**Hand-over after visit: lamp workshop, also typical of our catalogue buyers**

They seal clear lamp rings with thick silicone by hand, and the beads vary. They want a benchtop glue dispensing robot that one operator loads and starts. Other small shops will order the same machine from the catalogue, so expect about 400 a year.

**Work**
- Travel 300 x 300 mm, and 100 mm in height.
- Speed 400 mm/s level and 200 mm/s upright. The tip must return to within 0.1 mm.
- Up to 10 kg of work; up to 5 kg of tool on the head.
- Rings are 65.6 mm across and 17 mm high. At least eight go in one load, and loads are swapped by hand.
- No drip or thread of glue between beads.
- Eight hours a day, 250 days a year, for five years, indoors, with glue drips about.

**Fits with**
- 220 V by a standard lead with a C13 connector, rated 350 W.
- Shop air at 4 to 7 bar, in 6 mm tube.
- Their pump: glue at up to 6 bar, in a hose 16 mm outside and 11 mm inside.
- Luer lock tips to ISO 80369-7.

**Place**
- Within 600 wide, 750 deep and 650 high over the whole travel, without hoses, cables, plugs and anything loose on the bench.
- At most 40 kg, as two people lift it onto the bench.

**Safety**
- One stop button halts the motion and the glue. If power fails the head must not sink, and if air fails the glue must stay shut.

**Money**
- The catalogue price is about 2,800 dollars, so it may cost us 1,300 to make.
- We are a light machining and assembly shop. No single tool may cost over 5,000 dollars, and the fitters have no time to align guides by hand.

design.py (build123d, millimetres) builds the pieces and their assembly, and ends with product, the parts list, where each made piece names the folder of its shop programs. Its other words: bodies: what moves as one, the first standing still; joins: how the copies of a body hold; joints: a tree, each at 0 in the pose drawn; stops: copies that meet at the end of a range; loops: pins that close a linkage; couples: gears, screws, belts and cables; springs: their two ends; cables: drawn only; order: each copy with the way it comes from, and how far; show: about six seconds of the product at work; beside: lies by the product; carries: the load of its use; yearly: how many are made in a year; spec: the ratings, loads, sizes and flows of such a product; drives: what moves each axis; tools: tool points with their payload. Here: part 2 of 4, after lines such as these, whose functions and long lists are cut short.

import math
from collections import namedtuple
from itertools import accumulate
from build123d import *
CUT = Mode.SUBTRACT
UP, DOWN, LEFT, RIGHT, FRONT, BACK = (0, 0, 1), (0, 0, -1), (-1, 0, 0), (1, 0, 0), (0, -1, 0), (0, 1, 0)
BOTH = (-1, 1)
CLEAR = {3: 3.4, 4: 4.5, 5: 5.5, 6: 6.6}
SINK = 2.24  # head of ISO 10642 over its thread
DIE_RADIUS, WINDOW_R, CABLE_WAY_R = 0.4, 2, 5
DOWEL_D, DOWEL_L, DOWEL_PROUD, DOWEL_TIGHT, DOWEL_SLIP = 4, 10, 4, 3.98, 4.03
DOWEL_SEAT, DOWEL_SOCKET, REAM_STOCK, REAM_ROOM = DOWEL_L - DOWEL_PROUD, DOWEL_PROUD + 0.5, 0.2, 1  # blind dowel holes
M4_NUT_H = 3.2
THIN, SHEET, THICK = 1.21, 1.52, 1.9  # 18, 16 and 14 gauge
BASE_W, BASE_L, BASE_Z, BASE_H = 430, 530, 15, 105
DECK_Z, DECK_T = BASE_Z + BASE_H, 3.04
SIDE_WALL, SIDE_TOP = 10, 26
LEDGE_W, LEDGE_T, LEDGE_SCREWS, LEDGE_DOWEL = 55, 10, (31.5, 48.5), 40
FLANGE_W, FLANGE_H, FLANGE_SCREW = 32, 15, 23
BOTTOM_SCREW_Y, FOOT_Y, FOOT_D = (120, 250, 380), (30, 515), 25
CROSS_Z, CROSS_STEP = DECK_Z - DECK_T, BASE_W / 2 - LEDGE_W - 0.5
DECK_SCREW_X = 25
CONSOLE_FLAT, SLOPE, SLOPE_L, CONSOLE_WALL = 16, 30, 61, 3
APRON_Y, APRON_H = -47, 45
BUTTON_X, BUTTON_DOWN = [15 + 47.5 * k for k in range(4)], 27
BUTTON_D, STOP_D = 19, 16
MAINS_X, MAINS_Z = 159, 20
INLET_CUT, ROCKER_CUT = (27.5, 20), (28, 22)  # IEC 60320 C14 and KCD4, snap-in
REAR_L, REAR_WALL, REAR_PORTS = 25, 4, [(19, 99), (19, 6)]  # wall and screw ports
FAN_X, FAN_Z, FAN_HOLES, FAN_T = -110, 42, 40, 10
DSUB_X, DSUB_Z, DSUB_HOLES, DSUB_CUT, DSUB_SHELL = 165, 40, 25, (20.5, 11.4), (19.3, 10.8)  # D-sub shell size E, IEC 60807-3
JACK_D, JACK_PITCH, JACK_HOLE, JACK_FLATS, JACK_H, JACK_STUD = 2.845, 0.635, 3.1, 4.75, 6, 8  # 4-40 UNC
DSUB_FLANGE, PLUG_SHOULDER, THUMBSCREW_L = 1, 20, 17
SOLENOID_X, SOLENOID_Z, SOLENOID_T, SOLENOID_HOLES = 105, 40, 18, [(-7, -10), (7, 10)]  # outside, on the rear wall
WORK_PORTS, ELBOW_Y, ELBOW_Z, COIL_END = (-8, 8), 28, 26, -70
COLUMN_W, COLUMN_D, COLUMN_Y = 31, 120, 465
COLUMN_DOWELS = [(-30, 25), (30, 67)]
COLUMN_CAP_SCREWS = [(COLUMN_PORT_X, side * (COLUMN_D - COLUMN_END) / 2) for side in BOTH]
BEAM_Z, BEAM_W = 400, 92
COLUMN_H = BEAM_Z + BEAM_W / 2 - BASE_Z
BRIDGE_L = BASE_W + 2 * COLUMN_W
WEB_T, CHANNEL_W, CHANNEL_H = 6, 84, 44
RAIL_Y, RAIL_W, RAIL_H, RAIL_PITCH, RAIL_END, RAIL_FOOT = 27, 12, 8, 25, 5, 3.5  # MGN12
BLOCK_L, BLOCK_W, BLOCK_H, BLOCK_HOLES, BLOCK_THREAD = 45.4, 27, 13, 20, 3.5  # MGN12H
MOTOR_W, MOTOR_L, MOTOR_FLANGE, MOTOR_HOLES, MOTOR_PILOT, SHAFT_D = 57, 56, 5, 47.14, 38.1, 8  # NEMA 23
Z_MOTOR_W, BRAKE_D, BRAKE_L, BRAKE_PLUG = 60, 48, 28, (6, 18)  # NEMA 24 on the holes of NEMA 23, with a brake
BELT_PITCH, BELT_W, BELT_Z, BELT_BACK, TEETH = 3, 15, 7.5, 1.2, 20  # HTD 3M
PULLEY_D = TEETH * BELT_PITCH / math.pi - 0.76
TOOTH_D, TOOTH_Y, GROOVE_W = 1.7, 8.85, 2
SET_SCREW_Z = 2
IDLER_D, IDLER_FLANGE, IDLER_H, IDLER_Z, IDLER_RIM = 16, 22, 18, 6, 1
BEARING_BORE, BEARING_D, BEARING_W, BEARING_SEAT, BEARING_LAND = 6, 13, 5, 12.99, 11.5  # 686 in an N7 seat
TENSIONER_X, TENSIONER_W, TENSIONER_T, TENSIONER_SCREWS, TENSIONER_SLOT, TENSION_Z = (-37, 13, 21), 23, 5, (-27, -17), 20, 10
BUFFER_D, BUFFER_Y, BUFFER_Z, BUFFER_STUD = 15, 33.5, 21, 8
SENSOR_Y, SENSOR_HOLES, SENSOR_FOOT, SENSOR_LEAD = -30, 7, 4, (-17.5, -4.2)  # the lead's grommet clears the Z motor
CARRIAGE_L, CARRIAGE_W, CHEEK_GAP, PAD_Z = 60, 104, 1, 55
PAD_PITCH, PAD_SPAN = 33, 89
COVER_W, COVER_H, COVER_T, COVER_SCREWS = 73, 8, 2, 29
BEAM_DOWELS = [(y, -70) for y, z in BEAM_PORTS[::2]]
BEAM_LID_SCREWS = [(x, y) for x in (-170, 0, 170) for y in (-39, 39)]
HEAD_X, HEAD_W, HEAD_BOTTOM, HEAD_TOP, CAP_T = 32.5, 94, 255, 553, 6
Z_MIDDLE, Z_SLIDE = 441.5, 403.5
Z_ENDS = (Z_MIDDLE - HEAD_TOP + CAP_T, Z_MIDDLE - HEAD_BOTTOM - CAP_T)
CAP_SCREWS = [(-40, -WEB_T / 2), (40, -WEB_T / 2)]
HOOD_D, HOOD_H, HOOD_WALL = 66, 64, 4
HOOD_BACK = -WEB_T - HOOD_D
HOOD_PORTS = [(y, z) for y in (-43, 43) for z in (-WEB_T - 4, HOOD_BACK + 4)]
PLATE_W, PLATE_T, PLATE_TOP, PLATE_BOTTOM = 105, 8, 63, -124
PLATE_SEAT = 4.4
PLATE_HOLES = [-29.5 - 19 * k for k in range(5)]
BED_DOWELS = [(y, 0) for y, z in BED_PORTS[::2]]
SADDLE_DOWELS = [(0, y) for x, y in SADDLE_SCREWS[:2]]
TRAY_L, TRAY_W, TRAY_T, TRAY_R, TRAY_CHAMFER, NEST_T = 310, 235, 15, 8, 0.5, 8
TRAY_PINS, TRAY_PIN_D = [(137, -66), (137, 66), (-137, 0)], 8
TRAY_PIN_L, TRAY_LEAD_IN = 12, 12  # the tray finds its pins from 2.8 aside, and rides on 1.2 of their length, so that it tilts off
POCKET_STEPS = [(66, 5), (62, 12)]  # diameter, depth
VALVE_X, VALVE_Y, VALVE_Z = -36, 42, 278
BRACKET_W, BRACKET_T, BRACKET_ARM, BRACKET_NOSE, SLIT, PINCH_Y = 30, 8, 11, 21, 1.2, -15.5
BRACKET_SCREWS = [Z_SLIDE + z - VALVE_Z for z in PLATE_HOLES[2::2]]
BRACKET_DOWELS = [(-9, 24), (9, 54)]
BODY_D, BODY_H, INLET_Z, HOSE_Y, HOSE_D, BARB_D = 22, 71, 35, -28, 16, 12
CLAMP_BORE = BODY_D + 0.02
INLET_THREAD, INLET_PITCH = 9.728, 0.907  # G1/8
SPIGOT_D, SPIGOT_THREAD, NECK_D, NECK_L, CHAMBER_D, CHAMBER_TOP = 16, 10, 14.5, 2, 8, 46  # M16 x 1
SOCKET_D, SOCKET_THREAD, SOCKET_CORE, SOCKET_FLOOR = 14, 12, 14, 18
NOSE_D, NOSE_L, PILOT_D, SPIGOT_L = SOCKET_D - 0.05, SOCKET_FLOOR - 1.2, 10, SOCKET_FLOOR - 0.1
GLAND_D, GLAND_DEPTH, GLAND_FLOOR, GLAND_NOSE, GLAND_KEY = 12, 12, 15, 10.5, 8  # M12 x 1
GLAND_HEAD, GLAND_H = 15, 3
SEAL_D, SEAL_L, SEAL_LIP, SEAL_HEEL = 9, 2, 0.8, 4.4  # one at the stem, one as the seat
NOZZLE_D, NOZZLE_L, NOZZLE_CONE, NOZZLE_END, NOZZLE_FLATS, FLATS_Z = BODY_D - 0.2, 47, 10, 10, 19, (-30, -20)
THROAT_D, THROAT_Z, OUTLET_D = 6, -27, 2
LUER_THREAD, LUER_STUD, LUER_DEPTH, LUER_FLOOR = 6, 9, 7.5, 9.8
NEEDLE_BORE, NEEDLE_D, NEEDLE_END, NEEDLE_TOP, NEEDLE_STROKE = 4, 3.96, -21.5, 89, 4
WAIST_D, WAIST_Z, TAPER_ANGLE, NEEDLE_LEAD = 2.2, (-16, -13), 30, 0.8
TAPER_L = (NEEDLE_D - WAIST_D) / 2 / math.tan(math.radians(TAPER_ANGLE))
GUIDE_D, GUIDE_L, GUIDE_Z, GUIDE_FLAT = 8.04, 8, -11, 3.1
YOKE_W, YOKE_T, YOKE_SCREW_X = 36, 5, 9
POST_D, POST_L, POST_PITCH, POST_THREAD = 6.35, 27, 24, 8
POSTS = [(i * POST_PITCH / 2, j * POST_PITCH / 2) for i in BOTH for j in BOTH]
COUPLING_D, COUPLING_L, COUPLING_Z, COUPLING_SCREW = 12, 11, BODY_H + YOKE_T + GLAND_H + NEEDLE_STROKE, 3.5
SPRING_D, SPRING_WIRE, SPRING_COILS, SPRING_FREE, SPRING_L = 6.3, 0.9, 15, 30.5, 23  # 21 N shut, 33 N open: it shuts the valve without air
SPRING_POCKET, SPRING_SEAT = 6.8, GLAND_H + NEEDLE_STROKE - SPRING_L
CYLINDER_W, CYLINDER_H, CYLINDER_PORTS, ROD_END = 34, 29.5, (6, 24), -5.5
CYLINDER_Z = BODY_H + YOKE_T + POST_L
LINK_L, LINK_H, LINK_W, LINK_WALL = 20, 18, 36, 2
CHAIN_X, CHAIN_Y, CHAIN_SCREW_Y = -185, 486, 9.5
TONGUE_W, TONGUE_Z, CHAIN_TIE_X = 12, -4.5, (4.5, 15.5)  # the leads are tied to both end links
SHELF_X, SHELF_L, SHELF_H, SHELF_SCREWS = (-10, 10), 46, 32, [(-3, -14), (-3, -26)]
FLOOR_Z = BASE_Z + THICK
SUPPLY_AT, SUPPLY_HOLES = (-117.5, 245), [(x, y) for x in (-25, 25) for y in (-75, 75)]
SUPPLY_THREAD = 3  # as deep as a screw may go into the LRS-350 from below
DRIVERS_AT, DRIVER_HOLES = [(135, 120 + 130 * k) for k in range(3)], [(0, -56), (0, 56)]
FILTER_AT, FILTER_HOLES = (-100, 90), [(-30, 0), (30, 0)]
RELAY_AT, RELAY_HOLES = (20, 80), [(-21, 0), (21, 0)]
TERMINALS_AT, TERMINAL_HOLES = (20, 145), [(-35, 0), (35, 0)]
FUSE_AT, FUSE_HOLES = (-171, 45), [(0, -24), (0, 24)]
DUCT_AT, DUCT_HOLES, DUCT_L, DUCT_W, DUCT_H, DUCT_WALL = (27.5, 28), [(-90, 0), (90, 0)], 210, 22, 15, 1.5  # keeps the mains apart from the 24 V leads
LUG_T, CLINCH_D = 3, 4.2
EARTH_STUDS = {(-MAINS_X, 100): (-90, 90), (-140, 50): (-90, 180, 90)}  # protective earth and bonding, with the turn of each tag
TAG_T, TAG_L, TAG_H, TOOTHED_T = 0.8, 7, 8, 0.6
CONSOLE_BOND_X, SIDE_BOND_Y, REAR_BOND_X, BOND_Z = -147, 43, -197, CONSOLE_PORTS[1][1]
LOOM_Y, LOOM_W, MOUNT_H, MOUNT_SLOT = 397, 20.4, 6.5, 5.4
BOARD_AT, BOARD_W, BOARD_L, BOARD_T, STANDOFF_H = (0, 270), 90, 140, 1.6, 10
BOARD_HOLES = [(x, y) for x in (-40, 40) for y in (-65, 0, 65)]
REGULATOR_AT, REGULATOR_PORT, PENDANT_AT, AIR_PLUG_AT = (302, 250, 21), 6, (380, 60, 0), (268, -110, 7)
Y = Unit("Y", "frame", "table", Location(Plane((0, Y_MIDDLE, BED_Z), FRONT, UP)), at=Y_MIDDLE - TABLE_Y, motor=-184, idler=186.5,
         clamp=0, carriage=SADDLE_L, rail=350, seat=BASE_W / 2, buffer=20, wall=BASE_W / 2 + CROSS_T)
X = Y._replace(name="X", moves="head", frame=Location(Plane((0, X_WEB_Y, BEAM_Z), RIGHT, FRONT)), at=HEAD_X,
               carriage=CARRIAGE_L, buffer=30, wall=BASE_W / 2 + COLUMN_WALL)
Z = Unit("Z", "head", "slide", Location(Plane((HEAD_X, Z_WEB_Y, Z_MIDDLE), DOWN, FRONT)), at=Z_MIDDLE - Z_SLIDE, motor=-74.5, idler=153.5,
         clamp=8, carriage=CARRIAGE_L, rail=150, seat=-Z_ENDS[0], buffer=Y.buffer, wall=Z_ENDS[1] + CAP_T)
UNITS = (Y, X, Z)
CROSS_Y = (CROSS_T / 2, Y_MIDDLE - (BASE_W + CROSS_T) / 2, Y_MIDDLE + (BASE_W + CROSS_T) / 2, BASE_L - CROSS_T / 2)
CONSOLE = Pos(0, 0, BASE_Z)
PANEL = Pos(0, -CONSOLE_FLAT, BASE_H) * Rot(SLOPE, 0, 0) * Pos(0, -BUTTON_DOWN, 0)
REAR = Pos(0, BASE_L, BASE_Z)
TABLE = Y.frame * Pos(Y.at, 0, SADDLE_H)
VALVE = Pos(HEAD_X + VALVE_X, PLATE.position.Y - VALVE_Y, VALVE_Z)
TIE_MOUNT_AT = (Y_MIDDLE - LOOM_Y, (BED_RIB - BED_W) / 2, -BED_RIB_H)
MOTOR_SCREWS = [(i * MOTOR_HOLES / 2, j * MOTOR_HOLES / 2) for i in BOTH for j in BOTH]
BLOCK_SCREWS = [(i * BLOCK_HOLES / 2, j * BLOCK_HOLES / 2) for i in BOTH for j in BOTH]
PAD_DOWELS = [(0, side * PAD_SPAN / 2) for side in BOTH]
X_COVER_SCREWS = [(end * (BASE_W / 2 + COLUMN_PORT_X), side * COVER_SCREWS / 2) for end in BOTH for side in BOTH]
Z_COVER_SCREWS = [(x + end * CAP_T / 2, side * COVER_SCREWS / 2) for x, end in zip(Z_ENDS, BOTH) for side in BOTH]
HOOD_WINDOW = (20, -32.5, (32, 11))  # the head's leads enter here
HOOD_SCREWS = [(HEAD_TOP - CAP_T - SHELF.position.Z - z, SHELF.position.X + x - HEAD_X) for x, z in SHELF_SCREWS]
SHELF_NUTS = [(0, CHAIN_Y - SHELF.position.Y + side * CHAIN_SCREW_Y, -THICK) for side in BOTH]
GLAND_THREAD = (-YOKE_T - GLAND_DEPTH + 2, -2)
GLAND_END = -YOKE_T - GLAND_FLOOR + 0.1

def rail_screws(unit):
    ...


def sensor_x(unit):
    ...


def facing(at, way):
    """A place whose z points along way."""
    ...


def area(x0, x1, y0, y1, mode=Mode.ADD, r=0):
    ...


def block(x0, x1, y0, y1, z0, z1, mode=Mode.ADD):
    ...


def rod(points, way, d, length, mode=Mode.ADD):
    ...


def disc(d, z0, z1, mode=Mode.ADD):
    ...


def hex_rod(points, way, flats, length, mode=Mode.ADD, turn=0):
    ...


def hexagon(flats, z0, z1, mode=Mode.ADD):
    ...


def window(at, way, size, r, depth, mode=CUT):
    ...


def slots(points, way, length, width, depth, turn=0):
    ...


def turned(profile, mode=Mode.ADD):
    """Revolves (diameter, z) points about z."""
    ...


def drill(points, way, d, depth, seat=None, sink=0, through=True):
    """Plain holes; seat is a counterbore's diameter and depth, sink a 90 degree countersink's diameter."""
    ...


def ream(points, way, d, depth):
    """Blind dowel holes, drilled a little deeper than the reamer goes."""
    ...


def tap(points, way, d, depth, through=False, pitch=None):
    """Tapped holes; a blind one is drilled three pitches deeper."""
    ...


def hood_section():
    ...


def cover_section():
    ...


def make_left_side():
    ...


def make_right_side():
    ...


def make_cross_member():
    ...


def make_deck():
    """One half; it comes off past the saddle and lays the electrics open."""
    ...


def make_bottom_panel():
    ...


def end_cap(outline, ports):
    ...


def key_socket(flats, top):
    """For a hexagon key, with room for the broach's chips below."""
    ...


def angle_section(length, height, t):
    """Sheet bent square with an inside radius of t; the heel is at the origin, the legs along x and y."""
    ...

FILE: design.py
def make_column_cap():
    with BuildSketch() as outline:
        area(0, COLUMN_W, -COLUMN_D / 2, COLUMN_D / 2, r=1)
    return end_cap(outline.sketch, COLUMN_CAP_SCREWS)


def make_beam_lid():
    with BuildPart() as lid:
        with BuildSketch():
            RectangleRounded(BASE_W - 1, BEAM_W, 1)
        extrude(amount=THIN)
        slots([(X.motor + 9 * k, 0, 0) for k in range(-2, 3)], UP, 50, 4, THIN, turn=90)  # air for the motor
        drill([(x, y, THIN) for x, y in BEAM_LID_SCREWS], DOWN, CLEAR[3], THIN)
    return lid.part


def front_cover(x0, x1, screws):
    section = Plane.YZ.offset(x0) * cover_section()
    with BuildPart() as cover:
        extrude(section, x1 - x0, dir=RIGHT)
        drill([(x, y, COVER_H) for x, y in screws], DOWN, CLEAR[3], COVER_H)
    return cover.part


def make_x_cover():
    return front_cover(-BRIDGE_L / 2, BRIDGE_L / 2, X_COVER_SCREWS)


# Head
def make_z_cover():
    return front_cover(Z_ENDS[0] - CAP_T, Z_ENDS[1] + CAP_T, Z_COVER_SCREWS)


def make_z_top_cap():
    with BuildPart() as cap:
        with BuildSketch():
            area(-HEAD_W / 2, HEAD_W / 2, HOOD_BACK, CHANNEL_H, r=1)
        extrude(amount=CAP_T)
        drill([(x, y, CAP_T) for x, y in CAP_SCREWS + HOOD_PORTS], DOWN, CLEAR[3], CAP_T, sink=3 * SINK)
        tap([(-BUFFER_Y, BUFFER_Z, CAP_T)], DOWN, 4, CAP_T, through=True)
        tap([(side * COVER_SCREWS / 2, CHANNEL_H, CAP_T / 2) for side in BOTH], FRONT, 3, 6)
    return cap.part


def make_z_bottom_cap():
    with BuildPart() as cap:
        with BuildSketch():
            area(-HEAD_W / 2, HEAD_W / 2, -WEB_T, CHANNEL_H, r=1)
        extrude(amount=CAP_T)
        drill([(x, y, CAP_T) for x, y in CAP_SCREWS], DOWN, CLEAR[3], CAP_T)
        drill([(0, TENSION_Z, CAP_T)], DOWN, CLEAR[4], CAP_T)
        tap([(BUFFER_Y, BUFFER_Z, CAP_T)], DOWN, 4, CAP_T, through=True)
        tap([(side * COVER_SCREWS / 2, CHANNEL_H, CAP_T / 2) for side in BOTH], FRONT, 3, 6)
    return cap.part


def make_motor_hood():
    section = Plane.YZ * hood_section()
    with BuildPart() as hood:
        extrude(section, HOOD_H, dir=RIGHT)
        window((*HOOD_WINDOW[:2], HOOD_BACK), UP, HOOD_WINDOW[2], CABLE_WAY_R, HOOD_WALL)
        drill([(Z.motor - Z_ENDS[0], 0, HOOD_BACK)], UP, BRAKE_D + 1, HOOD_WALL)
        tap([(x, y, HOOD_BACK) for x, y in HOOD_SCREWS], UP, 3, HOOD_WALL, through=True)
        for x, way in ((0, RIGHT), (HOOD_H, LEFT)):
            tap([(x, y, z) for y, z in HOOD_PORTS], way, 3, 8)
    return hood.part


def make_hood_floor():
    with BuildSketch() as outline:
        area(-HEAD_W / 2, HEAD_W / 2, HOOD_BACK, -WEB_T - 0.2, r=1)
        with Locations(*[(10 * k, HOOD_BACK + HOOD_D / 2) for k in range(-3, 4)]):  # air for the motor
            SlotOverall(44, 4, rotation=90, mode=CUT)
    return end_cap(outline.sketch, HOOD_PORTS)


def make_chain_shelf():
    section = Plane.YZ.offset(SHELF_X[0]) * angle_section(SHELF_L, -SHELF_H, THICK)
    with BuildPart() as shelf:
        extrude(section, SHELF_X[1] - SHELF_X[0], dir=RIGHT)
        drill([(x, 0, z) for x, z in SHELF_SCREWS], BACK, CLEAR[3], THICK)
        drill(SHELF_NUTS, UP, CLINCH_D, THICK)
    return shelf.part


def make_tool_plate():
    rows = [PAD_PITCH * (k - 1.5) for k in range(4)]
    with BuildPart() as plate:
        with BuildSketch(Plane.XZ) as outline:
            area(-PLATE_W / 2, PLATE_W / 2, PLATE_BOTTOM, PLATE_TOP)
            fillet(outline.vertices(), 4)
        extrude(amount=PLATE_T, dir=BACK)
        drill([(side * PAD_SPAN / 2, 0, z) for side in BOTH for z in rows], BACK, CLEAR[4], PLATE_T, seat=(8.5, PLATE_SEAT))
        tap([(0, 0, z) for z in PLATE_HOLES], BACK, 4, PLATE_T, through=True)
        tap([(VALVE_X, 0, z) for z in PLATE_HOLES[2:]], BACK, 4, PLATE_T, through=True)  # behind the valve
        drill([(VALVE_X + x, 0, VALVE_Z + z - Z_SLIDE) for x, z in BRACKET_DOWELS], BACK, DOWEL_TIGHT, PLATE_T)
        ream([(y, PLATE_T, x) for x, y in PAD_DOWELS], FRONT, DOWEL_SLIP, DOWEL_SOCKET)
    return plate.part


# Needle valve
def make_valve_bracket():
    back = VALVE_Y - BRACKET_T
    with BuildPart() as bracket:
        block(-BRACKET_W / 2, BRACKET_W / 2, back, VALVE_Y, 0, BODY_H)
        block(-BRACKET_W / 2, BRACKET_W / 2, -BRACKET_NOSE, back, 0, BRACKET_ARM)
        fillet(bracket.edges().filter_by(Axis.X).sort_by_distance((0, back, BRACKET_ARM))[0], 6)
        drill([(0, 0, BRACKET_ARM)], DOWN, CLAMP_BORE, BRACKET_ARM, sink=BODY_D + 1)
        drill([(0, VALVE_Y, z) for z in BRACKET_SCREWS], FRONT, CLEAR[4], BRACKET_T)
        drill([(BRACKET_W / 2, PINCH_Y, BRACKET_ARM / 2)], LEFT, CLEAR[4], (BRACKET_W - SLIT) / 2, seat=(7.5, 4), through=False)
        tap([(0, PINCH_Y, BRACKET_ARM / 2)], LEFT, 4, 10.5)
        drill([(x, VALVE_Y, z) for x, z in BRACKET_DOWELS], FRONT, DOWEL_SLIP, DOWEL_SOCKET, through=False)
        tap([(side * YOKE_SCREW_X, VALVE_Y - BRACKET_T / 2, BODY_H) for side in BOTH], DOWN, 3, 8)
        block(-SLIT / 2, SLIT / 2, -BRACKET_NOSE, 0, 0, BRACKET_ARM, CUT)
    return bracket.part


def make_valve_yoke():
    with BuildPart() as yoke:
        with BuildSketch() as outline:
            area(-YOKE_W / 2, YOKE_W / 2, -YOKE_W / 2, VALVE_Y - 0.2)
            fillet(outline.vertices().group_by(Axis.Y)[0], 9)
        extrude(amount=YOKE_T)
        drill([(0, 0, 0)], UP, GLAND_D + 0.2, YOKE_T)
        drill([(x, y, 0) for x, y in POSTS], UP, CLEAR[3], YOKE_T, sink=3 * SINK)
        drill([(side * YOKE_SCREW_X, VALVE_Y - BRACKET_T / 2, 0) for side in BOTH], UP, CLEAR[3], YOKE_T)
    return yoke.part


def make_valve_post():
    with BuildPart() as post:
        disc(POST_D, 0, POST_L)
        tap([(0, 0, 0)], UP, 3, POST_THREAD)
        tap([(0, 0, POST_L)], DOWN, 3, POST_THREAD)
    return post.part


def make_valve_body():
    floor = BODY_H - GLAND_FLOOR
    with BuildPart() as body:
        disc(BODY_D, 0, BODY_H)
        disc(NECK_D, -NECK_L, 0)
        disc(SPIGOT_D, -SPIGOT_THREAD, -NECK_L)
        chamfer([body.edges().sort_by(Axis.Z)[0], *body.edges().filter_by(GeomType.CIRCLE).group_by(SortBy.RADIUS)[-1]], 0.5)
        disc(NOSE_D, -NOSE_L, 0)
        chamfer(body.edges().sort_by(Axis.Z)[0], 0.2)
        disc(PILOT_D, -SPIGOT_L, 0)  # holds the seat in the nozzle
        disc(CHAMBER_D, -SPIGOT_L, GUIDE_Z + GUIDE_L, CUT)
        turned([(0, -SPIGOT_L), (CHAMBER_D - 0.2, -SPIGOT_L), (CHAMBER_D - 0.2, CHAMBER_TOP), (0, CHAMBER_TOP + 1.42)], CUT)
        disc(NEEDLE_BORE + 0.1, CHAMBER_TOP, BODY_H, CUT)
        disc(SEAL_D, floor - SEAL_L, floor, CUT)
        disc(GLAND_D - 1, floor, BODY_H, CUT)
        disc(GLAND_D, BODY_H - GLAND_DEPTH, BODY_H, CUT)
        tap([(0, -BODY_D / 2, INLET_Z)], BACK, INLET_THREAD, 7, pitch=INLET_PITCH)
    return body.part


def make_nozzle():
    with BuildPart() as nozzle:
        turned([(0, 0), (0, -NOZZLE_L), (NOZZLE_END, -NOZZLE_L), (NOZZLE_D, NOZZLE_CONE - NOZZLE_L), (NOZZLE_D, -0.5), (NOZZLE_D - 1, 0)])
        disc(SPIGOT_D, -SOCKET_THREAD, 0, CUT)
        turned([(0, 0), (0, -SOCKET_FLOOR), (SOCKET_D, -SOCKET_FLOOR), (SOCKET_D, -SOCKET_CORE - 0.5), (SPIGOT_D - 1, -SOCKET_CORE), (SPIGOT_D - 1, 0)], CUT)
        disc(SEAL_D, -SOCKET_FLOOR - SEAL_L, 0, CUT)
        disc(THROAT_D, THROAT_Z, 0, CUT)
        disc(OUTLET_D, -NOZZLE_L, 0, CUT)
        disc(6, -NOZZLE_L, LUER_DEPTH - NOZZLE_L, CUT)
        disc(5, -NOZZLE_L, LUER_FLOOR - NOZZLE_L, CUT)
        for side in BOTH:
            block(-NOZZLE_D, NOZZLE_D, side * NOZZLE_FLATS / 2, side * NOZZLE_D, *FLATS_Z, CUT)
    return nozzle.part


def make_needle():
    low, high = WAIST_Z
    with BuildPart() as needle:
        turned([(0, NEEDLE_END), (NEEDLE_D - NEEDLE_LEAD, NEEDLE_END), (NEEDLE_D, NEEDLE_END + NEEDLE_LEAD), (NEEDLE_D, low - TAPER_L), (WAIST_D, low),
                (WAIST_D, high), (NEEDLE_D, high + TAPER_L), (NEEDLE_D, NEEDLE_TOP), (0, NEEDLE_TOP)])
    return needle.part


def make_needle_guide():
    with BuildPart() as guide:
        disc(GUIDE_D, 0, GUIDE_L)
        chamfer(guide.edges().sort_by(Axis.Z)[-1], 0.4)
        disc(NEEDLE_BORE, 0, GUIDE_L, CUT)
        with PolarLocations(GUIDE_FLAT, 3):
            Box(GUIDE_D, GUIDE_D, GUIDE_L, align=(Align.MIN, Align.CENTER, Align.MIN), mode=CUT)
    return guide.part


def make_gland():
    with BuildPart() as gland:
        disc(GLAND_HEAD, 0, GLAND_H)
        disc(GLAND_NOSE, GLAND_END, 0)
        disc(GLAND_D, *GLAND_THREAD)
        chamfer(gland.edges().filter_by(GeomType.CIRCLE).group_by(SortBy.RADIUS)[1].sort_by(Axis.Z)[0], 0.5)
        disc(NEEDLE_BORE + 0.1, GLAND_END, GLAND_H, CUT)
        disc(SPRING_POCKET, SPRING_SEAT, GLAND_H, CUT)
        key_socket(GLAND_KEY, GLAND_H)
    return gland.part


def make_rod_coupling():
    with BuildPart() as coupling:
        disc(COUPLING_D, 0, COUPLING_L)
        chamfer(coupling.edges().sort_by(Axis.Z)[-1], 0.5)
        disc(NEEDLE_BORE, 0, COUPLING_L, CUT)  # M4 above, plain below
        tap([(0, -COUPLING_D / 2, COUPLING_SCREW)], BACK, 3, COUPLING_D / 2 - 1, through=True)
    return coupling.part


def make_motion_board():
    with BuildPart() as board:
        with BuildSketch():
            Rectangle(BOARD_W, BOARD_L)
        extrude(amount=BOARD_T)
        drill([(x, y, BOARD_T) for x, y in BOARD_HOLES], DOWN, 3.2, BOARD_T)
    return board.part


def make_valve_spring():
    # The coils are drawn as the tube that they fill
    return ring(SPRING_D, SPRING_D - 2 * SPRING_WIRE, 0, SPRING_L)


# Bought parts, to their catalogue sizes
def ring(outer, inner, z0, z1):
    with BuildPart() as part:
        disc(outer, z0, z1)
        if inner:
            disc(inner, z0, z1, CUT)
    return part.part


def make_screw(name):
    standard, size = name.split(" M")
    d, length = map(int, size.split("x"))
    with BuildPart() as screw:
        disc(d, -length, 0)
        if standard == "ISO4762":
            disc(1.5 * d + 1, 0, d)
            hexagon(max(d - 1, 2.5), 0.45 * d, d, CUT)
        elif standard == "ISO7380":
            turned([(0, 0), (1.9 * d, 0), (1.9 * d, 0.1 * d), (1.6 * d, 0.3 * d), (0.9 * d, 0.55 * d), (0, 0.55 * d)])
            hexagon(d / 2 + 0.5, 0.15 * d, d, CUT)
        elif standard == "ISO7045":
            turned([(0, 0), (5.6, 0), (5.6, 1.1), (4.8, 1.9), (3.2, 2.4), (0, 2.4)])
            block(-1.5, 1.5, -0.35, 0.35, 1, 3, CUT)
            block(-0.35, 0.35, -1.5, 1.5, 1, 3, CUT)
        elif standard == "ISO10642":
            turned([(0, -SINK * d / 2), (SINK * d, 0), (0, 0)])
            hexagon(d / 2 + 0.5, -0.44 * d, 0, CUT)
        else:
            hexagon(d / 2, -d / 2, 0, CUT)
    return screw.part


def make_nut(d, flats, height):
    with BuildPart() as nut:
        hexagon(flats, 0, height)
        disc(d, 0, height, CUT)
    return nut.part


def make_dowel(d, length):
    with BuildPart() as dowel:
        disc(d, 0, length)
        chamfer(dowel.edges().filter_by(GeomType.CIRCLE), d / 10)
    return dowel.part


def make_grooved_pin():
    """DIN 1472; the ridges beside its grooves are drawn as the hole presses them."""
    with BuildPart() as pin:
        add(make_dowel(TRAY_PIN_D, TRAY_PIN_L))
        disc(TRAY_PIN_D + 0.08, 1, NEST_T)
        with Locations((0, 0, NEST_T / 2)), PolarLocations(TRAY_PIN_D / 2, 3):
            Box(0.8, 0.8, NEST_T, rotation=(0, 0, 45), mode=CUT)
    return pin.part


def make_grommet(hole, bore, wall):
    with BuildPart() as grommet:
        turned([(bore, -1.2), (hole, -1.2), (hole + 1.4, 0), (hole, 0), (hole, wall), (hole + 1.4, wall), (hole + 1.4, wall + 1.2), (bore, wall + 1.2)])
    return grommet.part


def make_edge_trim(size, wall):
    with BuildPart() as trim:
        window((0, 0, 0), UP, size, CABLE_WAY_R, wall, Mode.ADD)
        for z in (-1, wall):
            window((0, 0, z), UP, [s + 1.4 for s in size], CABLE_WAY_R + 0.7, 1, Mode.ADD)
        window((0, 0, -1), UP, [s - 2.4 for s in size], CABLE_WAY_R - 1.2, wall + 2)
    return trim.part


def make_cable_tie(width, z0, z1):
    """Drawn tight round leads that run along x."""
    with BuildPart() as tie:
        with BuildSketch(Plane.YZ):
            area(-width / 2 - 1, width / 2 + 1, z0 - 1, z1 + 1, r=1.5)
            area(-2.5, 2.5, z1, z1 + 4)
            area(-width / 2, width / 2, z0, z1, CUT)
        extrude(amount=1.8, both=True)
    return tie.part


def make_tie_mount():
    with BuildPart() as mount:
        block(-5, 5, -7.5, 7.5, 0, MOUNT_H)
        block(-2, 2, -7.5, 7.5, MOUNT_SLOT - 1.3, MOUNT_SLOT, CUT)
        drill([(0, 0, MOUNT_H)], DOWN, CLEAR[3], MOUNT_H, seat=(6.2, MOUNT_H - 2))
    return mount.part


def make_earth_tag():
    with BuildPart() as tag:
        disc(8, 0, TAG_T)
        block(0, TAG_L, -1.5, 1.5, 0, TAG_T)
        rod([(TAG_L, 0, 0)], UP, 4, TAG_H)
        disc(4.3, 0, TAG_T, CUT)
    return tag.part


def make_clinch_nut():
    with BuildPart() as nut:
        turned([(3, -0.9), (CLINCH_D, -0.9), (CLINCH_D, 0), (6.3, 0), (6.3, 1.5), (3, 1.5)])
    return nut.part


def make_o_ring(bore, cord):
    with BuildPart() as seal:
        Torus((bore + cord) / 2, cord / 2)
    return seal.part


def make_lip_seal():
    # The lip, at the top, faces the glue and rides on the needle; its groove and spring are left out
    with BuildPart() as seal:
        turned([(SEAL_HEEL, 0), (SEAL_D, 0), (SEAL_D, SEAL_L), (NEEDLE_D, SEAL_L), (NEEDLE_D, SEAL_L - SEAL_LIP)])
    return seal.part


def make_foot():
    with BuildPart() as foot:
        turned([(CLEAR[6], 0), (CLEAR[6], -7), (12, -7), (12, -BASE_Z), (FOOT_D - 4, -BASE_Z), (FOOT_D, 0)])
    return foot.part


def make_rail(unit):
    with BuildPart() as rail:
        block(-unit.rail / 2, unit.rail / 2, -RAIL_W / 2, RAIL_W / 2, 0, RAIL_H)
        for side in BOTH:
            block(-unit.rail / 2, unit.rail / 2, side * 5, side * RAIL_W, 4.5, 6.5, CUT)
        drill([(x, 0, RAIL_H) for x in rail_screws(unit)], DOWN, 3.5, RAIL_H, seat=(6, RAIL_H - RAIL_FOOT))
    return rail.part


def make_guide_block():
    play = 0.04
    with BuildPart() as guide:
        block(-BLOCK_L / 2, BLOCK_L / 2, 0.5 - BLOCK_W / 2, BLOCK_W / 2 - 0.5, 3, BLOCK_H - 0.5)  # end caps and wipers
        block(-16.2, 16.2, -BLOCK_W / 2, BLOCK_W / 2, 3, BLOCK_H)
        block(-BLOCK_L, BLOCK_L, -RAIL_W / 2 - play, RAIL_W / 2 + play, 0, RAIL_H + play, CUT)
        for side in BOTH:
            block(-BLOCK_L / 2, BLOCK_L / 2, side * (5 + play), side * 7, 4.5 + play, 6.5 - play)
        rod([(x, y, BLOCK_H) for x, y in BLOCK_SCREWS], DOWN, 3, BLOCK_THREAD, CUT)
    return guide.part


def make_motor(width=MOTOR_W):
    half, notch = width / 2, width - 37  # the notches make room for the screws
    with BuildPart() as motor:
        with BuildSketch():
            RectangleRounded(width, width, 4)
        extrude(amount=-MOTOR_L)
        for i in BOTH:
            for j in BOTH:
                window((i * half, j * half, -MOTOR_FLANGE), DOWN, (notch, notch), 5, MOTOR_L)
        turned([(0, 0), (MOTOR_PILOT, 0), (MOTOR_PILOT, 1.2), (MOTOR_PILOT - 0.8, 1.6), (0, 1.6)])
        block(-8, 8, -half - 4, -half, -50, -38)  # keyed socket with its plug
        rod([(x, y, 0) for x, y in MOTOR_SCREWS], DOWN, 5, MOTOR_FLANGE, CUT)
        disc(SHAFT_D + 0.08, -53, 2, CUT)
        disc(30.4, -44.05, -11.95, CUT)
    return motor.part


def make_brake_motor():
    back = -MOTOR_L - BRAKE_L
    with BuildPart() as motor:
        add(make_motor(Z_MOTOR_W))
        disc(BRAKE_D, back, -MOTOR_L)
        chamfer(motor.edges().sort_by(Axis.Z)[0], 1)
        block(*BRAKE_PLUG, -5, 5, back - 8, back)  # keyed socket with its plug
    return motor.part


def make_rotor():
    with BuildPart() as rotor:
        disc(SHAFT_D, -52, 24)
        disc(30, -44, -12)
        block(3.5, 5, -5, 5, 4, 24, CUT)
        block(-5, 5, 3.5, 5, 4, 24, CUT)
    return rotor.part


def make_pulley():
    low, high = IDLER_Z + IDLER_RIM, IDLER_Z + IDLER_H - IDLER_RIM
    with BuildPart() as pulley:
        with BuildSketch(Plane.XY.offset(low)):
            Circle(PULLEY_D / 2)
            with PolarLocations(TOOTH_Y, TEETH):
                Circle(GROOVE_W / 2, mode=CUT)
        extrude(amount=high - low)
        disc(18, 4 - WEB_T, IDLER_Z)
        disc(23, IDLER_Z, low)
        disc(23, high, high + IDLER_RIM)
        disc(SHAFT_D, -WEB_T, high + IDLER_RIM, CUT)
        for way in (RIGHT, BACK):
            rod([(0, 0, SET_SCREW_Z)], way, 4, 10, CUT)
    return pulley.part


def make_belt(unit):
    span = unit.idler - unit.motor
    root, crest = PULLEY_D / 2 + 0.1, TOOTH_Y - TOOTH_D / 2 + 0.1
    rack = [(BELT_PITCH * k + x, y) for k in range(1, int(span / BELT_PITCH) + 1) for x, y in ((-0.85, root), (-0.45, crest), (0.45, crest), (0.85, root))]
    rack += [(rack[-1][0], root + 0.5), (rack[0][0], root + 0.5)]
    with BuildPart() as belt:
        with BuildSketch(Plane.XY.offset(BELT_Z)):
            with Locations((span / 2, 0)):
                SlotCenterToCenter(span, PULLEY_D + 2 * BELT_BACK)
                SlotCenterToCenter(span, PULLEY_D, mode=CUT)
            Polygon(*rack, align=None)
            Polygon(*[(x, -y) for x, y in rack[::-1]], align=None)
            with Locations((span, 0)), PolarLocations(TOOTH_Y, 9, -72, 162):
                Circle(TOOTH_D / 2)
            with PolarLocations(TOOTH_Y, 11, 90, 198):
                Circle(TOOTH_D / 2)
        extrude(amount=BELT_W)
    return belt.part


def make_buffer(unit):
    with BuildPart() as buffer:
        disc(BUFFER_D, 0, unit.buffer)
        disc(4, -BUFFER_STUD, 0)
    return buffer.part


def make_buffer_spacer():
    with BuildPart() as spacer:
        hexagon(7, 0, sum(Z_ENDS))
        disc(4, -CAP_T, 0)
        disc(4, sum(Z_ENDS) - BUFFER_STUD, sum(Z_ENDS), CUT)
    return spacer.part


def make_home_sensor():
    with BuildPart() as sensor:
        block(-6, 4, -6.8, 6.8, 0, SENSOR_FOOT)
        block(-13, -6, -6.8, 6.8, 0, 22)
        block(-13, -6, -2.5, 2.5, 12, 22, CUT)
        block(-21, -13, -6.5, 6.5, 6, 12)  # keyed plug
        rod([(0, side * SENSOR_HOLES / 2, 0) for side in BOTH], UP, CLEAR[3], SENSOR_FOOT, CUT)
    return sensor.part


def make_chain_link(end=False):
    # The stops inside the cheeks that limit a link's swing are left out
    r, pin, play, half, gap, skin = LINK_H / 2, 5, 0.05, LINK_W / 2, 7.5, 0.7
    with BuildPart() as link:
        with BuildSketch(Plane.XZ):
            with Locations((LINK_L / 2, 0)):
                SlotCenterToCenter(LINK_L, LINK_H)
        extrude(amount=half, both=True)
        block(-r, LINK_L + r, 2 * LINK_WALL - half, half - 2 * LINK_WALL, -r, r, CUT)
        for side in BOTH:
            lap = side * (half - LINK_WALL)
            rod([(0, lap + side * play, 0)], (0, -side, 0), LINK_H + 0.4, 2 * LINK_WALL, CUT)
            block(-r, gap, 0, lap + side * play, -r, r, CUT)
            rod([(LINK_L, lap - side * play, 0)], (0, side, 0), LINK_H + 0.4, 2 * LINK_WALL, CUT)
            block(LINK_L - gap, LINK_L + r, lap - side * play, side * half, -r, r, CUT)
            rod([(LINK_L, side * (half - 2 * LINK_WALL), 0)], (0, side, 0), pin - 2 * play, 2 * LINK_WALL - skin - 2 * play)
        rod([(0, skin - half, 0)], BACK, pin, LINK_W - 2 * skin, CUT)
        for z in (-r,) if end else (-r, r - LINK_WALL):
            block(gap, LINK_L - gap, -half, half, z, z + LINK_WALL)
            block(gap - 2, LINK_L - gap + 2, 2 * LINK_WALL + 0.2 - half, half - 2 * LINK_WALL - 0.2, z, z + LINK_WALL)
        if end:
            block(8, LINK_L - 8, -TONGUE_W / 2, TONGUE_W / 2, -r, TONGUE_Z)
            block(2, LINK_L - 2, -TONGUE_W / 2, TONGUE_W / 2, TONGUE_Z, TONGUE_Z + LINK_WALL)
            rod([(LINK_L / 2, side * CHAIN_SCREW_Y, -r) for side in BOTH], UP, CLEAR[3], LINK_WALL, CUT)
    return link.part


def make_push_button():
    with BuildPart() as button:
        turned([(0, -30), (16, -30), (16, -16), (BUTTON_D, -16), (BUTTON_D, 0), (22, 0), (22, 0.6), (19, 2), (15, 2), (15, 1), (14, 1), (14, 2.2), (0, 2.2)])
    return button.part


def make_stop_button():
    with BuildPart() as button:
        turned([(0, -30), (15, -30), (15, -14), (STOP_D, -14), (STOP_D, 0), (19, 0), (19, 5), (14, 5), (14, 8), (28, 10), (28, 18), (0, 18)])
        fillet(button.edges().sort_by(Axis.Z)[-1], 4)
    return button.part

def snap_in(cut, bezel):
    """Body, bezel and two barbs of a part that snaps into the console's wall."""
    window((0, 0, 0), UP, bezel, 2, 2.5, Mode.ADD)
    window((0, 0, 0), DOWN, (cut[0] - 0.2, cut[1] - 0.2), 2, 17, Mode.ADD)
    for side in BOTH:
        edge = side * cut[0] / 2
        with BuildSketch(Plane.XZ) as barb:
            Polygon((edge - side, -CONSOLE_WALL), (edge + side * 0.5, -CONSOLE_WALL), (edge - side, -12), align=None)
        extrude(barb.sketch, 4, both=True)
        block(edge - side, edge - 2 * side, -5, 5, -12, -0.5, CUT)


def make_mains_inlet():
    with BuildPart() as inlet:
        snap_in(INLET_CUT, (31, 24))
        window((0, 0, 2.5), DOWN, (22, 15), 3, 17.5)
        for x, y in ((-7, -3), (7, -3), (0, 4)):
            block(x - 2.4, x + 2.4, y - 1.5, y + 1.5, -24, -17)
    return inlet.part


def make_cord_plug():
    with BuildPart() as plug:
        window((0, 0, 2.5), DOWN, (22.05, 15.05), 3, 17, Mode.ADD)
        window((0, 0, 2.5), UP, (25, 18), 4, 26, Mode.ADD)
        turned([(0, 28), (15, 28), (9, 50), (0, 50)])
    return plug.part


def make_mains_plug():
    with BuildPart() as plug:
        window((0, 0, 0), FRONT, (34, 24), 6, 32, Mode.ADD)
        for x, z in ((-7, -4), (7, -4), (0, 6)):
            block(x - 0.75, x + 0.75, -50, -32, z - 3, z + 3)
    return plug.part


def make_rocker_switch():
    with BuildPart() as switch:
        snap_in(ROCKER_CUT, (31, 25))
        block(-10.5, 10.5, -9, 9, -2, 2.5, CUT)
        for x in (-7, 7):
            for y in (-5, 5):
                block(x - 3, x + 3, y - 1.5, y + 1.5, -24, -17)
    return switch.part


def make_rocker():
    with BuildPart() as rocker:
        with BuildSketch(Plane.YZ):
            Polygon((-9, -2), (9, -2), (9, 3), (0, 4), (-9, 8), align=None)
        extrude(amount=10.5, both=True)
    return rocker.part


def lugs(holes, width):
    """A foot that runs from one screw hole to the other."""
    (x0, y0), (x1, y1) = holes
    across, along = ((width / 2, 5) if x0 == x1 else (5, width / 2))
    block(x0 - across, x1 + across, y0 - along, y1 + along, 0, LUG_T)
    rod([(x, y, 0) for x, y in holes], UP, CLEAR[3], LUG_T, CUT)


def make_power_supply():
    with BuildPart() as supply:
        block(-57.5, 57.5, -107.5, 107.5, 0, 30)
        block(-55, 55, -107.5, -94, 18, 30, CUT)
        for k in range(10):
            block(-47.5 + 9.5 * k - 0.6, -47.5 + 9.5 * k + 0.6, -107, -94, 18, 24)  # terminal barriers
        slots([(8 * k, 55, 30) for k in range(-3, 4)], DOWN, 55, 4, 2, turn=90)
        rod([(x, y, 0) for x, y in SUPPLY_HOLES], UP, 4, SUPPLY_THREAD, CUT)
    return supply.part


def make_stepper_driver():
    with BuildPart() as driver:
        lugs(DRIVER_HOLES, 75.5)
        block(-37.75, 37.75, -50, 50, 0, 34)
        for k in range(6):
            block(-12 + 8 * k, -8 + 8 * k, -50, 50, 27, 34, CUT)
        block(-48, -37.75, -44, -10, 6, 18)  # supply and motor plug
        block(-48, -37.75, 12, 38, 6, 18)  # signal plug
    return driver.part


def make_mains_filter():
    with BuildPart() as can:
        lugs(FILTER_HOLES, 14)
        window((0, 0, 0), UP, (50, 44), 4, 28, Mode.ADD)
        for x in (-8, 8):
            block(x - 3, x + 3, -30, 30, 11, 14)
    return can.part


def make_fuse_holder():
    with BuildPart() as holder:
        lugs(FUSE_HOLES, 14)
        block(-7, 7, -19, 19, 0, 12)
        window((0, 0, 12), UP, (11, 25), 2, 7, Mode.ADD)  # the cover draws the fuse
    return holder.part


def make_mains_duct():
    half, lip = DUCT_W / 2, 3
    with BuildPart() as duct:
        with BuildSketch(Plane.YZ):
            area(-half, half, 0, DUCT_H)
            area(DUCT_WALL - half, half - DUCT_WALL, DUCT_WALL, DUCT_H - DUCT_WALL, CUT)
            area(lip - half, half - lip, DUCT_WALL, DUCT_H, CUT)
        extrude(amount=DUCT_L / 2, both=True)
        rod([(x, y, 0) for x, y in DUCT_HOLES], UP, CLEAR[3], DUCT_WALL, CUT)
    return duct.part


def make_duct_lid():
    edge = DUCT_W / 2 - 3
    with BuildPart() as lid:
        with BuildSketch(Plane.YZ):
            Polygon((edge - 0.8, 0), (edge - 0.8, -3.5), (edge - 0.3, -3.5), (edge + 0.4, -DUCT_WALL), (edge, -DUCT_WALL), (edge, 0), align=None)
            mirror(about=Plane.YZ)
            area(-DUCT_W / 2, DUCT_W / 2, 0, 1)
        extrude(amount=DUCT_L / 2, both=True)
    return lid.part


def make_stop_relay():
    with BuildPart() as relay:
        lugs(RELAY_HOLES, 14)
        block(-16, 16, -14, 14, 0, 20)
        for x in (-10, 10):
            for y in (-8, 8):
                block(x - 3, x + 3, y - 1.5, y + 1.5, 20, 26)
        rod([(-10, 0, 26)], RIGHT, 12.5, 20)  # capacitor across the coil
    return relay.part


def make_terminal_strip():
    with BuildPart() as strip:
        lugs(TERMINAL_HOLES, 22)
        block(-30, 30, -11, 11, 0, 12)
        for k in range(-2, 3):
            block(10 * k - 0.6, 10 * k + 0.6, -11, 11, 12, 17)
    return strip.part


def make_solenoid_valve():
    """Its side lies on the wall. Ports A and B are on top; below are the supply and, each side of it, an exhaust with its silencer."""
    y, half = SOLENOID_T / 2, 13.5
    with BuildPart() as valve:
        block(-28, 28, 0, SOLENOID_T, -half, half)
        block(COIL_END, -28, 0.5, SOLENOID_T - 0.5, -11, 11)  # pilot and coil
        for ports, up, d in ((WORK_PORTS, 1, 10), ((0,), -1, 12)):
            hex_rod([(x, y, up * half) for x in ports], (0, 0, up), 12, 4, turn=30)
            rod([(x, y, up * half) for x in ports], (0, 0, up), 8, ELBOW_Z - half)
            rod([(x, ELBOW_Y, up * ELBOW_Z) for x in ports], FRONT, d, ELBOW_Y - 3)
        exhausts = [(side * 14, y, -half) for side in BOTH]
        hex_rod(exhausts, DOWN, 12, 4, turn=30)
        rod(exhausts, DOWN, 9, 17)
        rod([(x, 0, z) for x, z in SOLENOID_HOLES], BACK, 3.3, SOLENOID_T, CUT)
    return valve.part


def make_fan():
    with BuildPart() as fan:
        window((0, 0, 0), UP, (50, 50), 4, FAN_T, Mode.ADD)
        disc(47, 0, FAN_T, CUT)
        disc(22, 0, FAN_T)
        block(-24, 24, -1.5, 1.5, 0, 1.5)
        with Locations((0, 0, 5.5)), PolarLocations(16, 7):
            Box(13, 10, 1, rotation=(35, 0, 0))
        rod([(i * FAN_HOLES / 2, j * FAN_HOLES / 2, 0) for i in BOTH for j in BOTH], UP, CLEAR[3], FAN_T, CUT)
    return fan.part


def make_pendant_socket():
    with BuildPart() as socket:
        window((0, 0, 0), UP, (31, 12.5), 1, DSUB_FLANGE, Mode.ADD)
        window((0, 0, DSUB_FLANGE), UP, (16.4, 8), 2, JACK_H, Mode.ADD)
        window((0, 0, 0), DOWN, DSUB_SHELL, 2.5, 4, Mode.ADD)
        block(-6.5, 6.5, -2.5, 2.5, -10, 0)  # solder cups
        rod([(side * DSUB_HOLES / 2, 0, 0) for side in BOTH], UP, JACK_HOLE, DSUB_FLANGE, CUT)
    return socket.part


def make_jack_post():
    with BuildPart() as post:
        hexagon(JACK_FLATS, 0, JACK_H)
        disc(JACK_D, -JACK_STUD, 0)
        disc(JACK_D, 0.8, JACK_H, CUT)
    return post.part


def make_thumbscrew():
    with BuildPart() as screw:
        disc(JACK_D, -THUMBSCREW_L, 0)
        disc(6, 0, 14)
        block(-3, 3, -0.4, 0.4, 13, 14, CUT)
    return screw.part


def make_pendant_plug():
    face = DSUB_FLANGE + JACK_H
    with BuildPart() as plug:
        window((0, 0, DSUB_FLANGE), UP, (18, 9.6), 2.5, JACK_H, Mode.ADD)
        window((0, 0, DSUB_FLANGE), UP, (16.35, 7.95), 2, JACK_H)
        with BuildSketch(Plane.XZ):
            Polygon((0, face), (16, face), (16, PLUG_SHOULDER), (9, PLUG_SHOULDER), (6, 42), (0, 42), align=None)
            mirror(about=Plane.YZ)
        extrude(amount=7.5, both=True)
        rod([(side * DSUB_HOLES / 2, 0, 0) for side in BOTH], UP, JACK_HOLE, PLUG_SHOULDER, CUT)
    return plug.part


def make_pendant():
    with BuildPart() as pendant:
        with BuildSketch() as outline:
            Polygon((-52, -115), (52, -115), (52, 10), (64, 35), (64, 115), (-64, 115), (-64, 35), (-52, 10), align=None)
            fillet(outline.vertices(), 18)
        extrude(amount=28)
        fillet(pendant.edges().group_by(Axis.Z)[-1], 6)
        window((0, 68, 28), DOWN, (84, 60), 3, 2)
        window((0, -40, 28), DOWN, (84, 128), 4, 1)
        with Locations((0, -40, 27.5)), GridLocations(16, 15, 5, 8):
            Box(12, 10, 1)
    return pendant.part


def make_air_regulator():
    """Filter-regulator and lubricator, lying on their backs."""
    with BuildPart() as regulator:
        for y in (0, -44):
            window((-16, y, 0), RIGHT, (42, 42), 3, 14, Mode.ADD)  # takes the bowl
            rod([(-2, y, 0)], RIGHT, 32, 20)
        block(-4, 16, -65, 21, -11, 11)  # port faces
        block(-2, 16, -27, -17, -19, 19)  # joiner
        rod([(7, -22, 19)], UP, 7, 2.5)
        for y, way in ((-65, FRONT), (21, BACK)):
            hex_rod([(REGULATOR_PORT, y, 0)], way, 14, 6)
            rod([(REGULATOR_PORT, y, 0)], way, 11, 15)
        rod([(-2, -44, 16)], RIGHT, 10, 21)  # oil filler
        rod([(18, -44, 0)], RIGHT, 20, 5)
        rod([(18, -44, 0)], RIGHT, 16, 17)  # sight dome
        rod([(18, -44, 0)], RIGHT, 10, 24)
        rod([(18, 0, 0)], RIGHT, 33, 8)
        disc(12, 0, 26)
    return regulator.part


def make_regulator_knob():
    with BuildPart() as knob:
        turned([(0, 0), (30, 0), (28, 38), (0, 38)])
        fillet(knob.edges().sort_by(Axis.Z)[-1], 2)
        rod([(*tuple(at.position)[:2], 8) for at in PolarLocations(15.5, 12).local_locations], UP, 4, 30, CUT)
    return knob.part


def make_regulator_bowl():
    with BuildPart() as bowl:
        disc(32, 0, 50)
        fillet(bowl.edges().sort_by(Axis.Z)[-1], 12)
        disc(10, 50, 58)
        disc(27, 0, 38, CUT)
    return bowl.part


def make_air_gauge():
    with BuildPart() as gauge:
        turned([(0, 0), (40, 0), (40, 13), (42, 13), (42, 21), (38, 21), (38, 19.5), (0, 19.5)])
        with Locations((0, 0, 19.5)):
            with PolarLocations(15.5, 11, -135, 270, endpoint=True):
                Box(4, 0.6, 0.6, mode=CUT)
            Cylinder(2, 1.6)
        block(-4, 13, -0.5, 0.5, 19.5, 20)  # pointer
    return gauge.part


def make_coupling(flats, length):
    with BuildPart() as coupling:
        hexagon(flats, 0, length / 2)
        disc(0.7 * flats, length / 2, length)
    return coupling.part


def make_air_cylinder():
    half = CYLINDER_W / 2
    with BuildPart() as cylinder:
        with BuildSketch() as outline:
            Rectangle(CYLINDER_W, CYLINDER_W)
            chamfer(outline.vertices(), 2.5)
            with Locations((-half, 0), (0, -half), (0, half)):
                Rectangle(5, 5, mode=CUT)  # switch grooves
        extrude(amount=CYLINDER_H)
        disc(23, CYLINDER_H - 1.5, CYLINDER_H, CUT)
        drill([(x, y, CYLINDER_H) for x, y in POSTS], DOWN, CLEAR[3], CYLINDER_H, seat=(6.2, 6))
        rod([(half, 0, z) for z in CYLINDER_PORTS], LEFT, 5, 5, CUT)
        disc(8.08, 0, 10, CUT)
        disc(20, 9, 20, CUT)
    return cylinder.part


def make_cylinder_rod():
    with BuildPart() as piston:
        disc(19.9, 14, 20)
        disc(8, ROD_END, 14)
        disc(4, NEEDLE_TOP - CYLINDER_Z, ROD_END)
    return piston.part


def make_air_elbow():
    with BuildPart() as elbow:
        rod([(0, 0, 0)], LEFT, 5, 3.5)
        hex_rod([(0, 0, 0)], RIGHT, 9, 4)
        rod([(0, 0, 0)], RIGHT, 8, 13)
        rod([(13, 0, -5)], UP, 10, 13)
        rod([(13, 0, 8)], UP, 6, 1.5)
        rod([(13, 0, 9.5)], UP, 9.5, 1.5)
        rod([(-3.5, 0, 0)], RIGHT, 2, 16.5, CUT)
        rod([(13, 0, -1.5)], UP, 2.5, 12.5, CUT)
    return elbow.part


def make_glue_elbow():
    with BuildPart() as elbow:
        rod([(0, -5.5, 0)], FRONT, INLET_THREAD, 7)
        rod([(0, -12.5, 0)], FRONT, 15, 4)
        hex_rod([(0, -16.5, 0)], FRONT, 12, 18, turn=30)
        rod([(0, HOSE_Y, 0)], UP, 11, 28)
        with Locations(*[(0, HOSE_Y, z) for z in (16, 21, 26)]):
            Cone(BARB_D / 2, 5.5, 4)  # barbs
        rod([(0, 0, 0)], FRONT, 6, -HOSE_Y, CUT)
        rod([(0, HOSE_Y, -3.2)], UP, 7, 32, CUT)
    return elbow.part


def make_hose_clip():
    y = -11.5
    with BuildPart() as clip:
        disc(HOSE_D + 1.4, -4.5, 4.5)
        block(0, 14, -HOSE_D / 2 - 0.6, -HOSE_D / 2 + 0.1, -4.5, 4.5)  # the band's tail
        rod([(-9, y, 0)], RIGHT, 8.5, 14)
        rod([(5, y - 1, 0)], RIGHT, 6, 3)
        hex_rod([(8, y - 1, 0)], RIGHT, 7, 5, turn=30)
        block(11.5, 13, y - 1.5, y - 0.5, -5, 5, CUT)
        disc(HOSE_D - 0.06, -5, 5, CUT)
    return clip.part


def make_luer_adapter():
    """Male Luer lock, 6% taper (ISO 80369-7), on an M6 stud."""
    with BuildPart() as adapter:
        turned([(2, LUER_STUD), (2, -13), (4, -13), (4.5, -5), (7.8, -5), (7.8, -14), (9.5, -14), (9.5, 0), (6, 0), (6, LUER_THREAD), (4.8, LUER_THREAD), (4.8, LUER_STUD)])
        hexagon(10, -3, 0)
        disc(OUTLET_D, -3, 0, CUT)
    return adapter.part


TIP_L = 40


def make_tip():
    with BuildPart() as tip:
        turned([(4.5, -5), (4, -13), (1, -TIP_L), (1.8, -TIP_L), (6, -14), (6, -6.5), (7.8, -6.5), (7.8, -5)])
    return tip.part


def make_work_ring():
    d = POCKET_STEPS[0][0] - 0.4
    with BuildPart() as work:
        turned([(58, 0), (d, 0), (d, 7), (d - 2, 8), (d, 9.5), (d - 2, 11), (d, 12.5), (d - 2, 14), (d - 2, 17), (61, 17), (61, 14),
                (54, 14), (54, 17), (44, 17), (44, 12), (58, 11)])
    return work.part


# Idler pins and every screw of a drive or of a moving body go in with medium threadlocker.
SCREWS = {
    "Ledge screw": "ISO10642 M4x20", "Bed screw": "ISO4762 M5x25", "Housing screw": "ISO4762 M5x20", "Bottom screw": "ISO7380 M4x10",
    "Foot screw": "ISO4762 M6x20", "Deck screw": "ISO7380 M4x10", "Stand screw": "ISO4762 M4x20", "End plate screw": "ISO7045 M3x8",
    "Console cap screw": "ISO7045 M3x8", "Rear cap screw": "ISO7045 M3x8", "Column screw": "ISO4762 M6x16", "Beam screw": "ISO4762 M5x16",
    "Column cap screw": "ISO7380 M3x8", "Beam lid screw": "ISO7045 M3x8", "Cover screw": "ISO7045 M3x12",
    "Long rail screw": "ISO4762 M3x8", "Short rail screw": "ISO4762 M3x8", "Motor screw": "ISO4762 M4x10", "Pulley screw": "ISO4026 M4x5",
    "Tensioner screw": "ISO7380 M4x10", "Y draw screw": "ISO4762 M4x25", "Draw screw": "ISO4762 M4x20", "Block screw": "ISO4762 M3x25",
    "Saddle clamp screw": "ISO4762 M3x12", "Carriage clamp screw": "ISO10642 M3x12", "Grip screw": "ISO7380 M3x8",
    "Sensor screw": "ISO4762 M3x8", "Flag screw": "ISO7380 M3x8", "Table screw": "ISO4762 M5x12", "Nest screw": "ISO10642 M5x16",
    "Head screw": "ISO7380 M4x12", "Top cap screw": "ISO10642 M3x12", "Bottom cap screw": "ISO7380 M3x12", "Hood floor screw": "ISO7380 M3x8",
    "Shelf screw": "ISO7380 M3x6", "Chain screw": "ISO7380 M3x6", "Tool plate screw": "ISO4762 M4x12",
    "Bracket screw": "ISO4762 M4x16", "Pinch screw": "ISO4762 M4x20", "Yoke screw": "ISO7380 M3x12", "Post screw": "ISO10642 M3x12",
    "Cylinder screw": "ISO4762 M3x30", "Needle screw": "ISO4026 M3x4", "Supply screw": "ISO7380 M4x5", "Lug screw": "ISO7045 M3x8",
    "Board screw": "ISO7045 M3x6", "Fan screw": "ISO4762 M3x14", "Solenoid screw": "ISO4762 M3x22", "Bond screw": "ISO7380 M4x6",
    "Mount screw": "ISO7380 M3x6", "Duct screw": "ISO7045 M3x6",
}


def screws(name, frame, seats, way):
    """Copies of a screw whose heads bear at seats and whose shanks point along way."""
    shape = make_screw(SCREWS[name])
    return [frame * facing(seat, -Vector(way)) * shape for seat in seats]


def placed(shape, places):
    return [place * shape for place in places]


BONDS = [CONSOLE * facing((CONSOLE_BOND_X, 0, BOND_Z), BACK), CONSOLE * facing((SIDE_WALL - BASE_W / 2, SIDE_BOND_Y, BOND_Z), RIGHT),
         REAR * facing((REAR_BOND_X, REAR_L - REAR_WALL, BOND_Z), FRONT)]
TAGS = [Pos(*at, FLOOR_Z + k * TAG_T) * Rot(0, 0, turn) for at, turns in EARTH_STUDS.items() for k, turn in enumerate(turns)]
TAGS += [at * Pos(0, 0, TOOTHED_T) for at in BONDS]
# Pairs of dowels: the piece that they are pressed into on the bench, and where they stand out of it
DOWELS = [
    *[(host, [CONSOLE * facing((hand * BASE_W / 2, COLUMN_Y + y, z), (hand, 0, 0)) for y, z in COLUMN_DOWELS]) for host, hand in zip(("Left side-1", "Right side-1"), BOTH)],
    ("Saddle-1", [TABLE * Pos(x, y, 0) for x, y in SADDLE_DOWELS]),
    *[(host, [u.frame * Pos(u.at + x, y, PAD_Z) for x, y in PAD_DOWELS]) for host, u in (("Carriage-1", X), ("Carriage-2", Z))],
    *[(host, [u.frame * facing((end * BASE_W / 2, y, z), (end, 0, 0)) for y, z in holes]) for host, u, holes in (("Y bed-1", Y, BED_DOWELS), ("Beam-1", X, BEAM_DOWELS)) for end in BOTH],
    ("Cross member-3", [Pos(side * (BASE_W / 2 - LEDGE_DOWEL), CROSS_Y[2], CROSS_Z - LEDGE_T) for side in BOTH]),
    ("Tool plate-1", [VALVE * facing((x, VALVE_Y, z), FRONT) for x, z in BRACKET_DOWELS]),
]

if __name__ == "__main__":
    WORLD = Location()
    ACROSS = Location(Plane.YZ)  # stands a flat piece across x
    carriages = [u.frame * Pos(u.at, 0, 0) for u in UNITS]
    motors = [u.frame * Pos(u.motor, 0, 0) for u in UNITS]
    idlers = [u.frame * Pos(u.idler, 0, 0) for u in UNITS]
    sensors = [u.frame * Pos(sensor_x(u), SENSOR_Y, 0) for u in UNITS]
    flags = [u.frame * Pos(u.at - u.carriage / 2, 0, 0) for u in UNITS]
    clamps = [u.frame * Pos(u.at + u.clamp, 0, 0) for u in UNITS]
    buffer_seats = [u.frame * facing((end * u.seat, BUFFER_Y, BUFFER_Z), (-end, 0, 0)) for u in UNITS for end in BOTH]
    buffers = [at * Pos(0, 0, M4_NUT_H) for at in buffer_seats]
    tag_stacks = [Pos(*at, FLOOR_Z + len(turns) * TAG_T) for at, turns in EARTH_STUDS.items()]
    tie_mount = facing((Y.frame * Pos(TIE_MOUNT_AT)).position, DOWN)
    bearings = [at * Pos(0, 0, z) for at in idlers for z in (IDLER_Z, IDLER_Z + IDLER_H - BEARING_W)]
    deck_ends = [Pos(0, 0, DECK_Z), Pos(0, BASE_L, DECK_Z) * Rot(0, 0, 180)]
    column_tops = [Pos(hand * BASE_W / 2, COLUMN_Y, BASE_Z + COLUMN_H) * Rot(0, 0, 90 - 90 * hand) for hand in BOTH]
    column_ends = column_tops + [at * Pos(0, 0, -COLUMN_H) * Rot(180, 0, 0) for at in column_tops]
    keys = [CONSOLE * PANEL * Pos(x, 0, 0) for x in BUTTON_X]
    key_nuts = [at * Pos(0, 0, -CONSOLE_WALL - 3) for at in keys]
    inlet, switch = [CONSOLE * facing((side * MAINS_X, APRON_Y, MAINS_Z), FRONT) for side in BOTH]
    fan = REAR * facing((FAN_X, REAR_L - REAR_WALL, FAN_Z), FRONT)
    dsub = REAR * facing((DSUB_X, REAR_L, DSUB_Z), BACK)
    jacks = [dsub * Pos(side * DSUB_HOLES / 2, 0, 0) for side in BOTH]
    supply_seats = [Pos(*SUPPLY_AT, BASE_Z - TOOTHED_T) * Pos(x, y, 0) for x, y in SUPPLY_HOLES]
    duct = Pos(*DUCT_AT, FLOOR_Z)
    top_cap = Z.frame * Location(Plane((Z_ENDS[0], 0, 0), FRONT, LEFT))
    bottom_cap = Z.frame * Pos(Z_ENDS[1], 0, 0) * ACROSS
    hood_floor = Z.frame * Pos(Z_ENDS[0] + HOOD_H, 0, 0) * ACROSS
    feet = [(side * (BASE_W / 2 - FLANGE_SCREW), y) for side in BOTH for y in FOOT_Y]
    regulator = Pos(REGULATOR_AT)
    grommets = [u.frame * Pos(sensor_x(u) + SENSOR_LEAD[0], SENSOR_Y + SENSOR_LEAD[1], -WEB_T) for u in (Y, Z)]
    grommets += [X.frame * facing((-X.wall, SENSOR_Y, TENSION_Z), RIGHT)]

    assembly = Compound(children=[
        Pos(-BASE_W / 2, 0, BASE_Z) * make_left_side(),  # Left side-1
        Pos(BASE_W / 2, 0, BASE_Z) * make_right_side(),  # Right side-1
        *placed(make_cross_member(), [Pos(0, y, CROSS_Z) for y in CROSS_Y]),  # Cross member
        *screws("Ledge screw", WORLD, [(side * (BASE_W / 2 - x), y, CROSS_Z) for y in CROSS_Y for side in BOTH for x in LEDGE_SCREWS], DOWN),  # Ledge screw
        *placed(make_deck(), [Pos(0, 0, CROSS_Z), Pos(0, 0, DECK_Z) * Rot(0, 180, 0)]),  # Deck
        *screws("Deck screw", WORLD, [(side * DECK_SCREW_X, y, DECK_Z) for y in CROSS_Y[1:3] for side in BOTH], DOWN),  # Deck screw
        Pos(0, 0, BASE_Z) * make_bottom_panel(),  # Bottom panel-1
        *screws("Bottom screw", WORLD, [(side * (BASE_W / 2 - FLANGE_SCREW), y, BASE_Z) for side in BOTH for y in BOTTOM_SCREW_Y], UP),  # Bottom screw
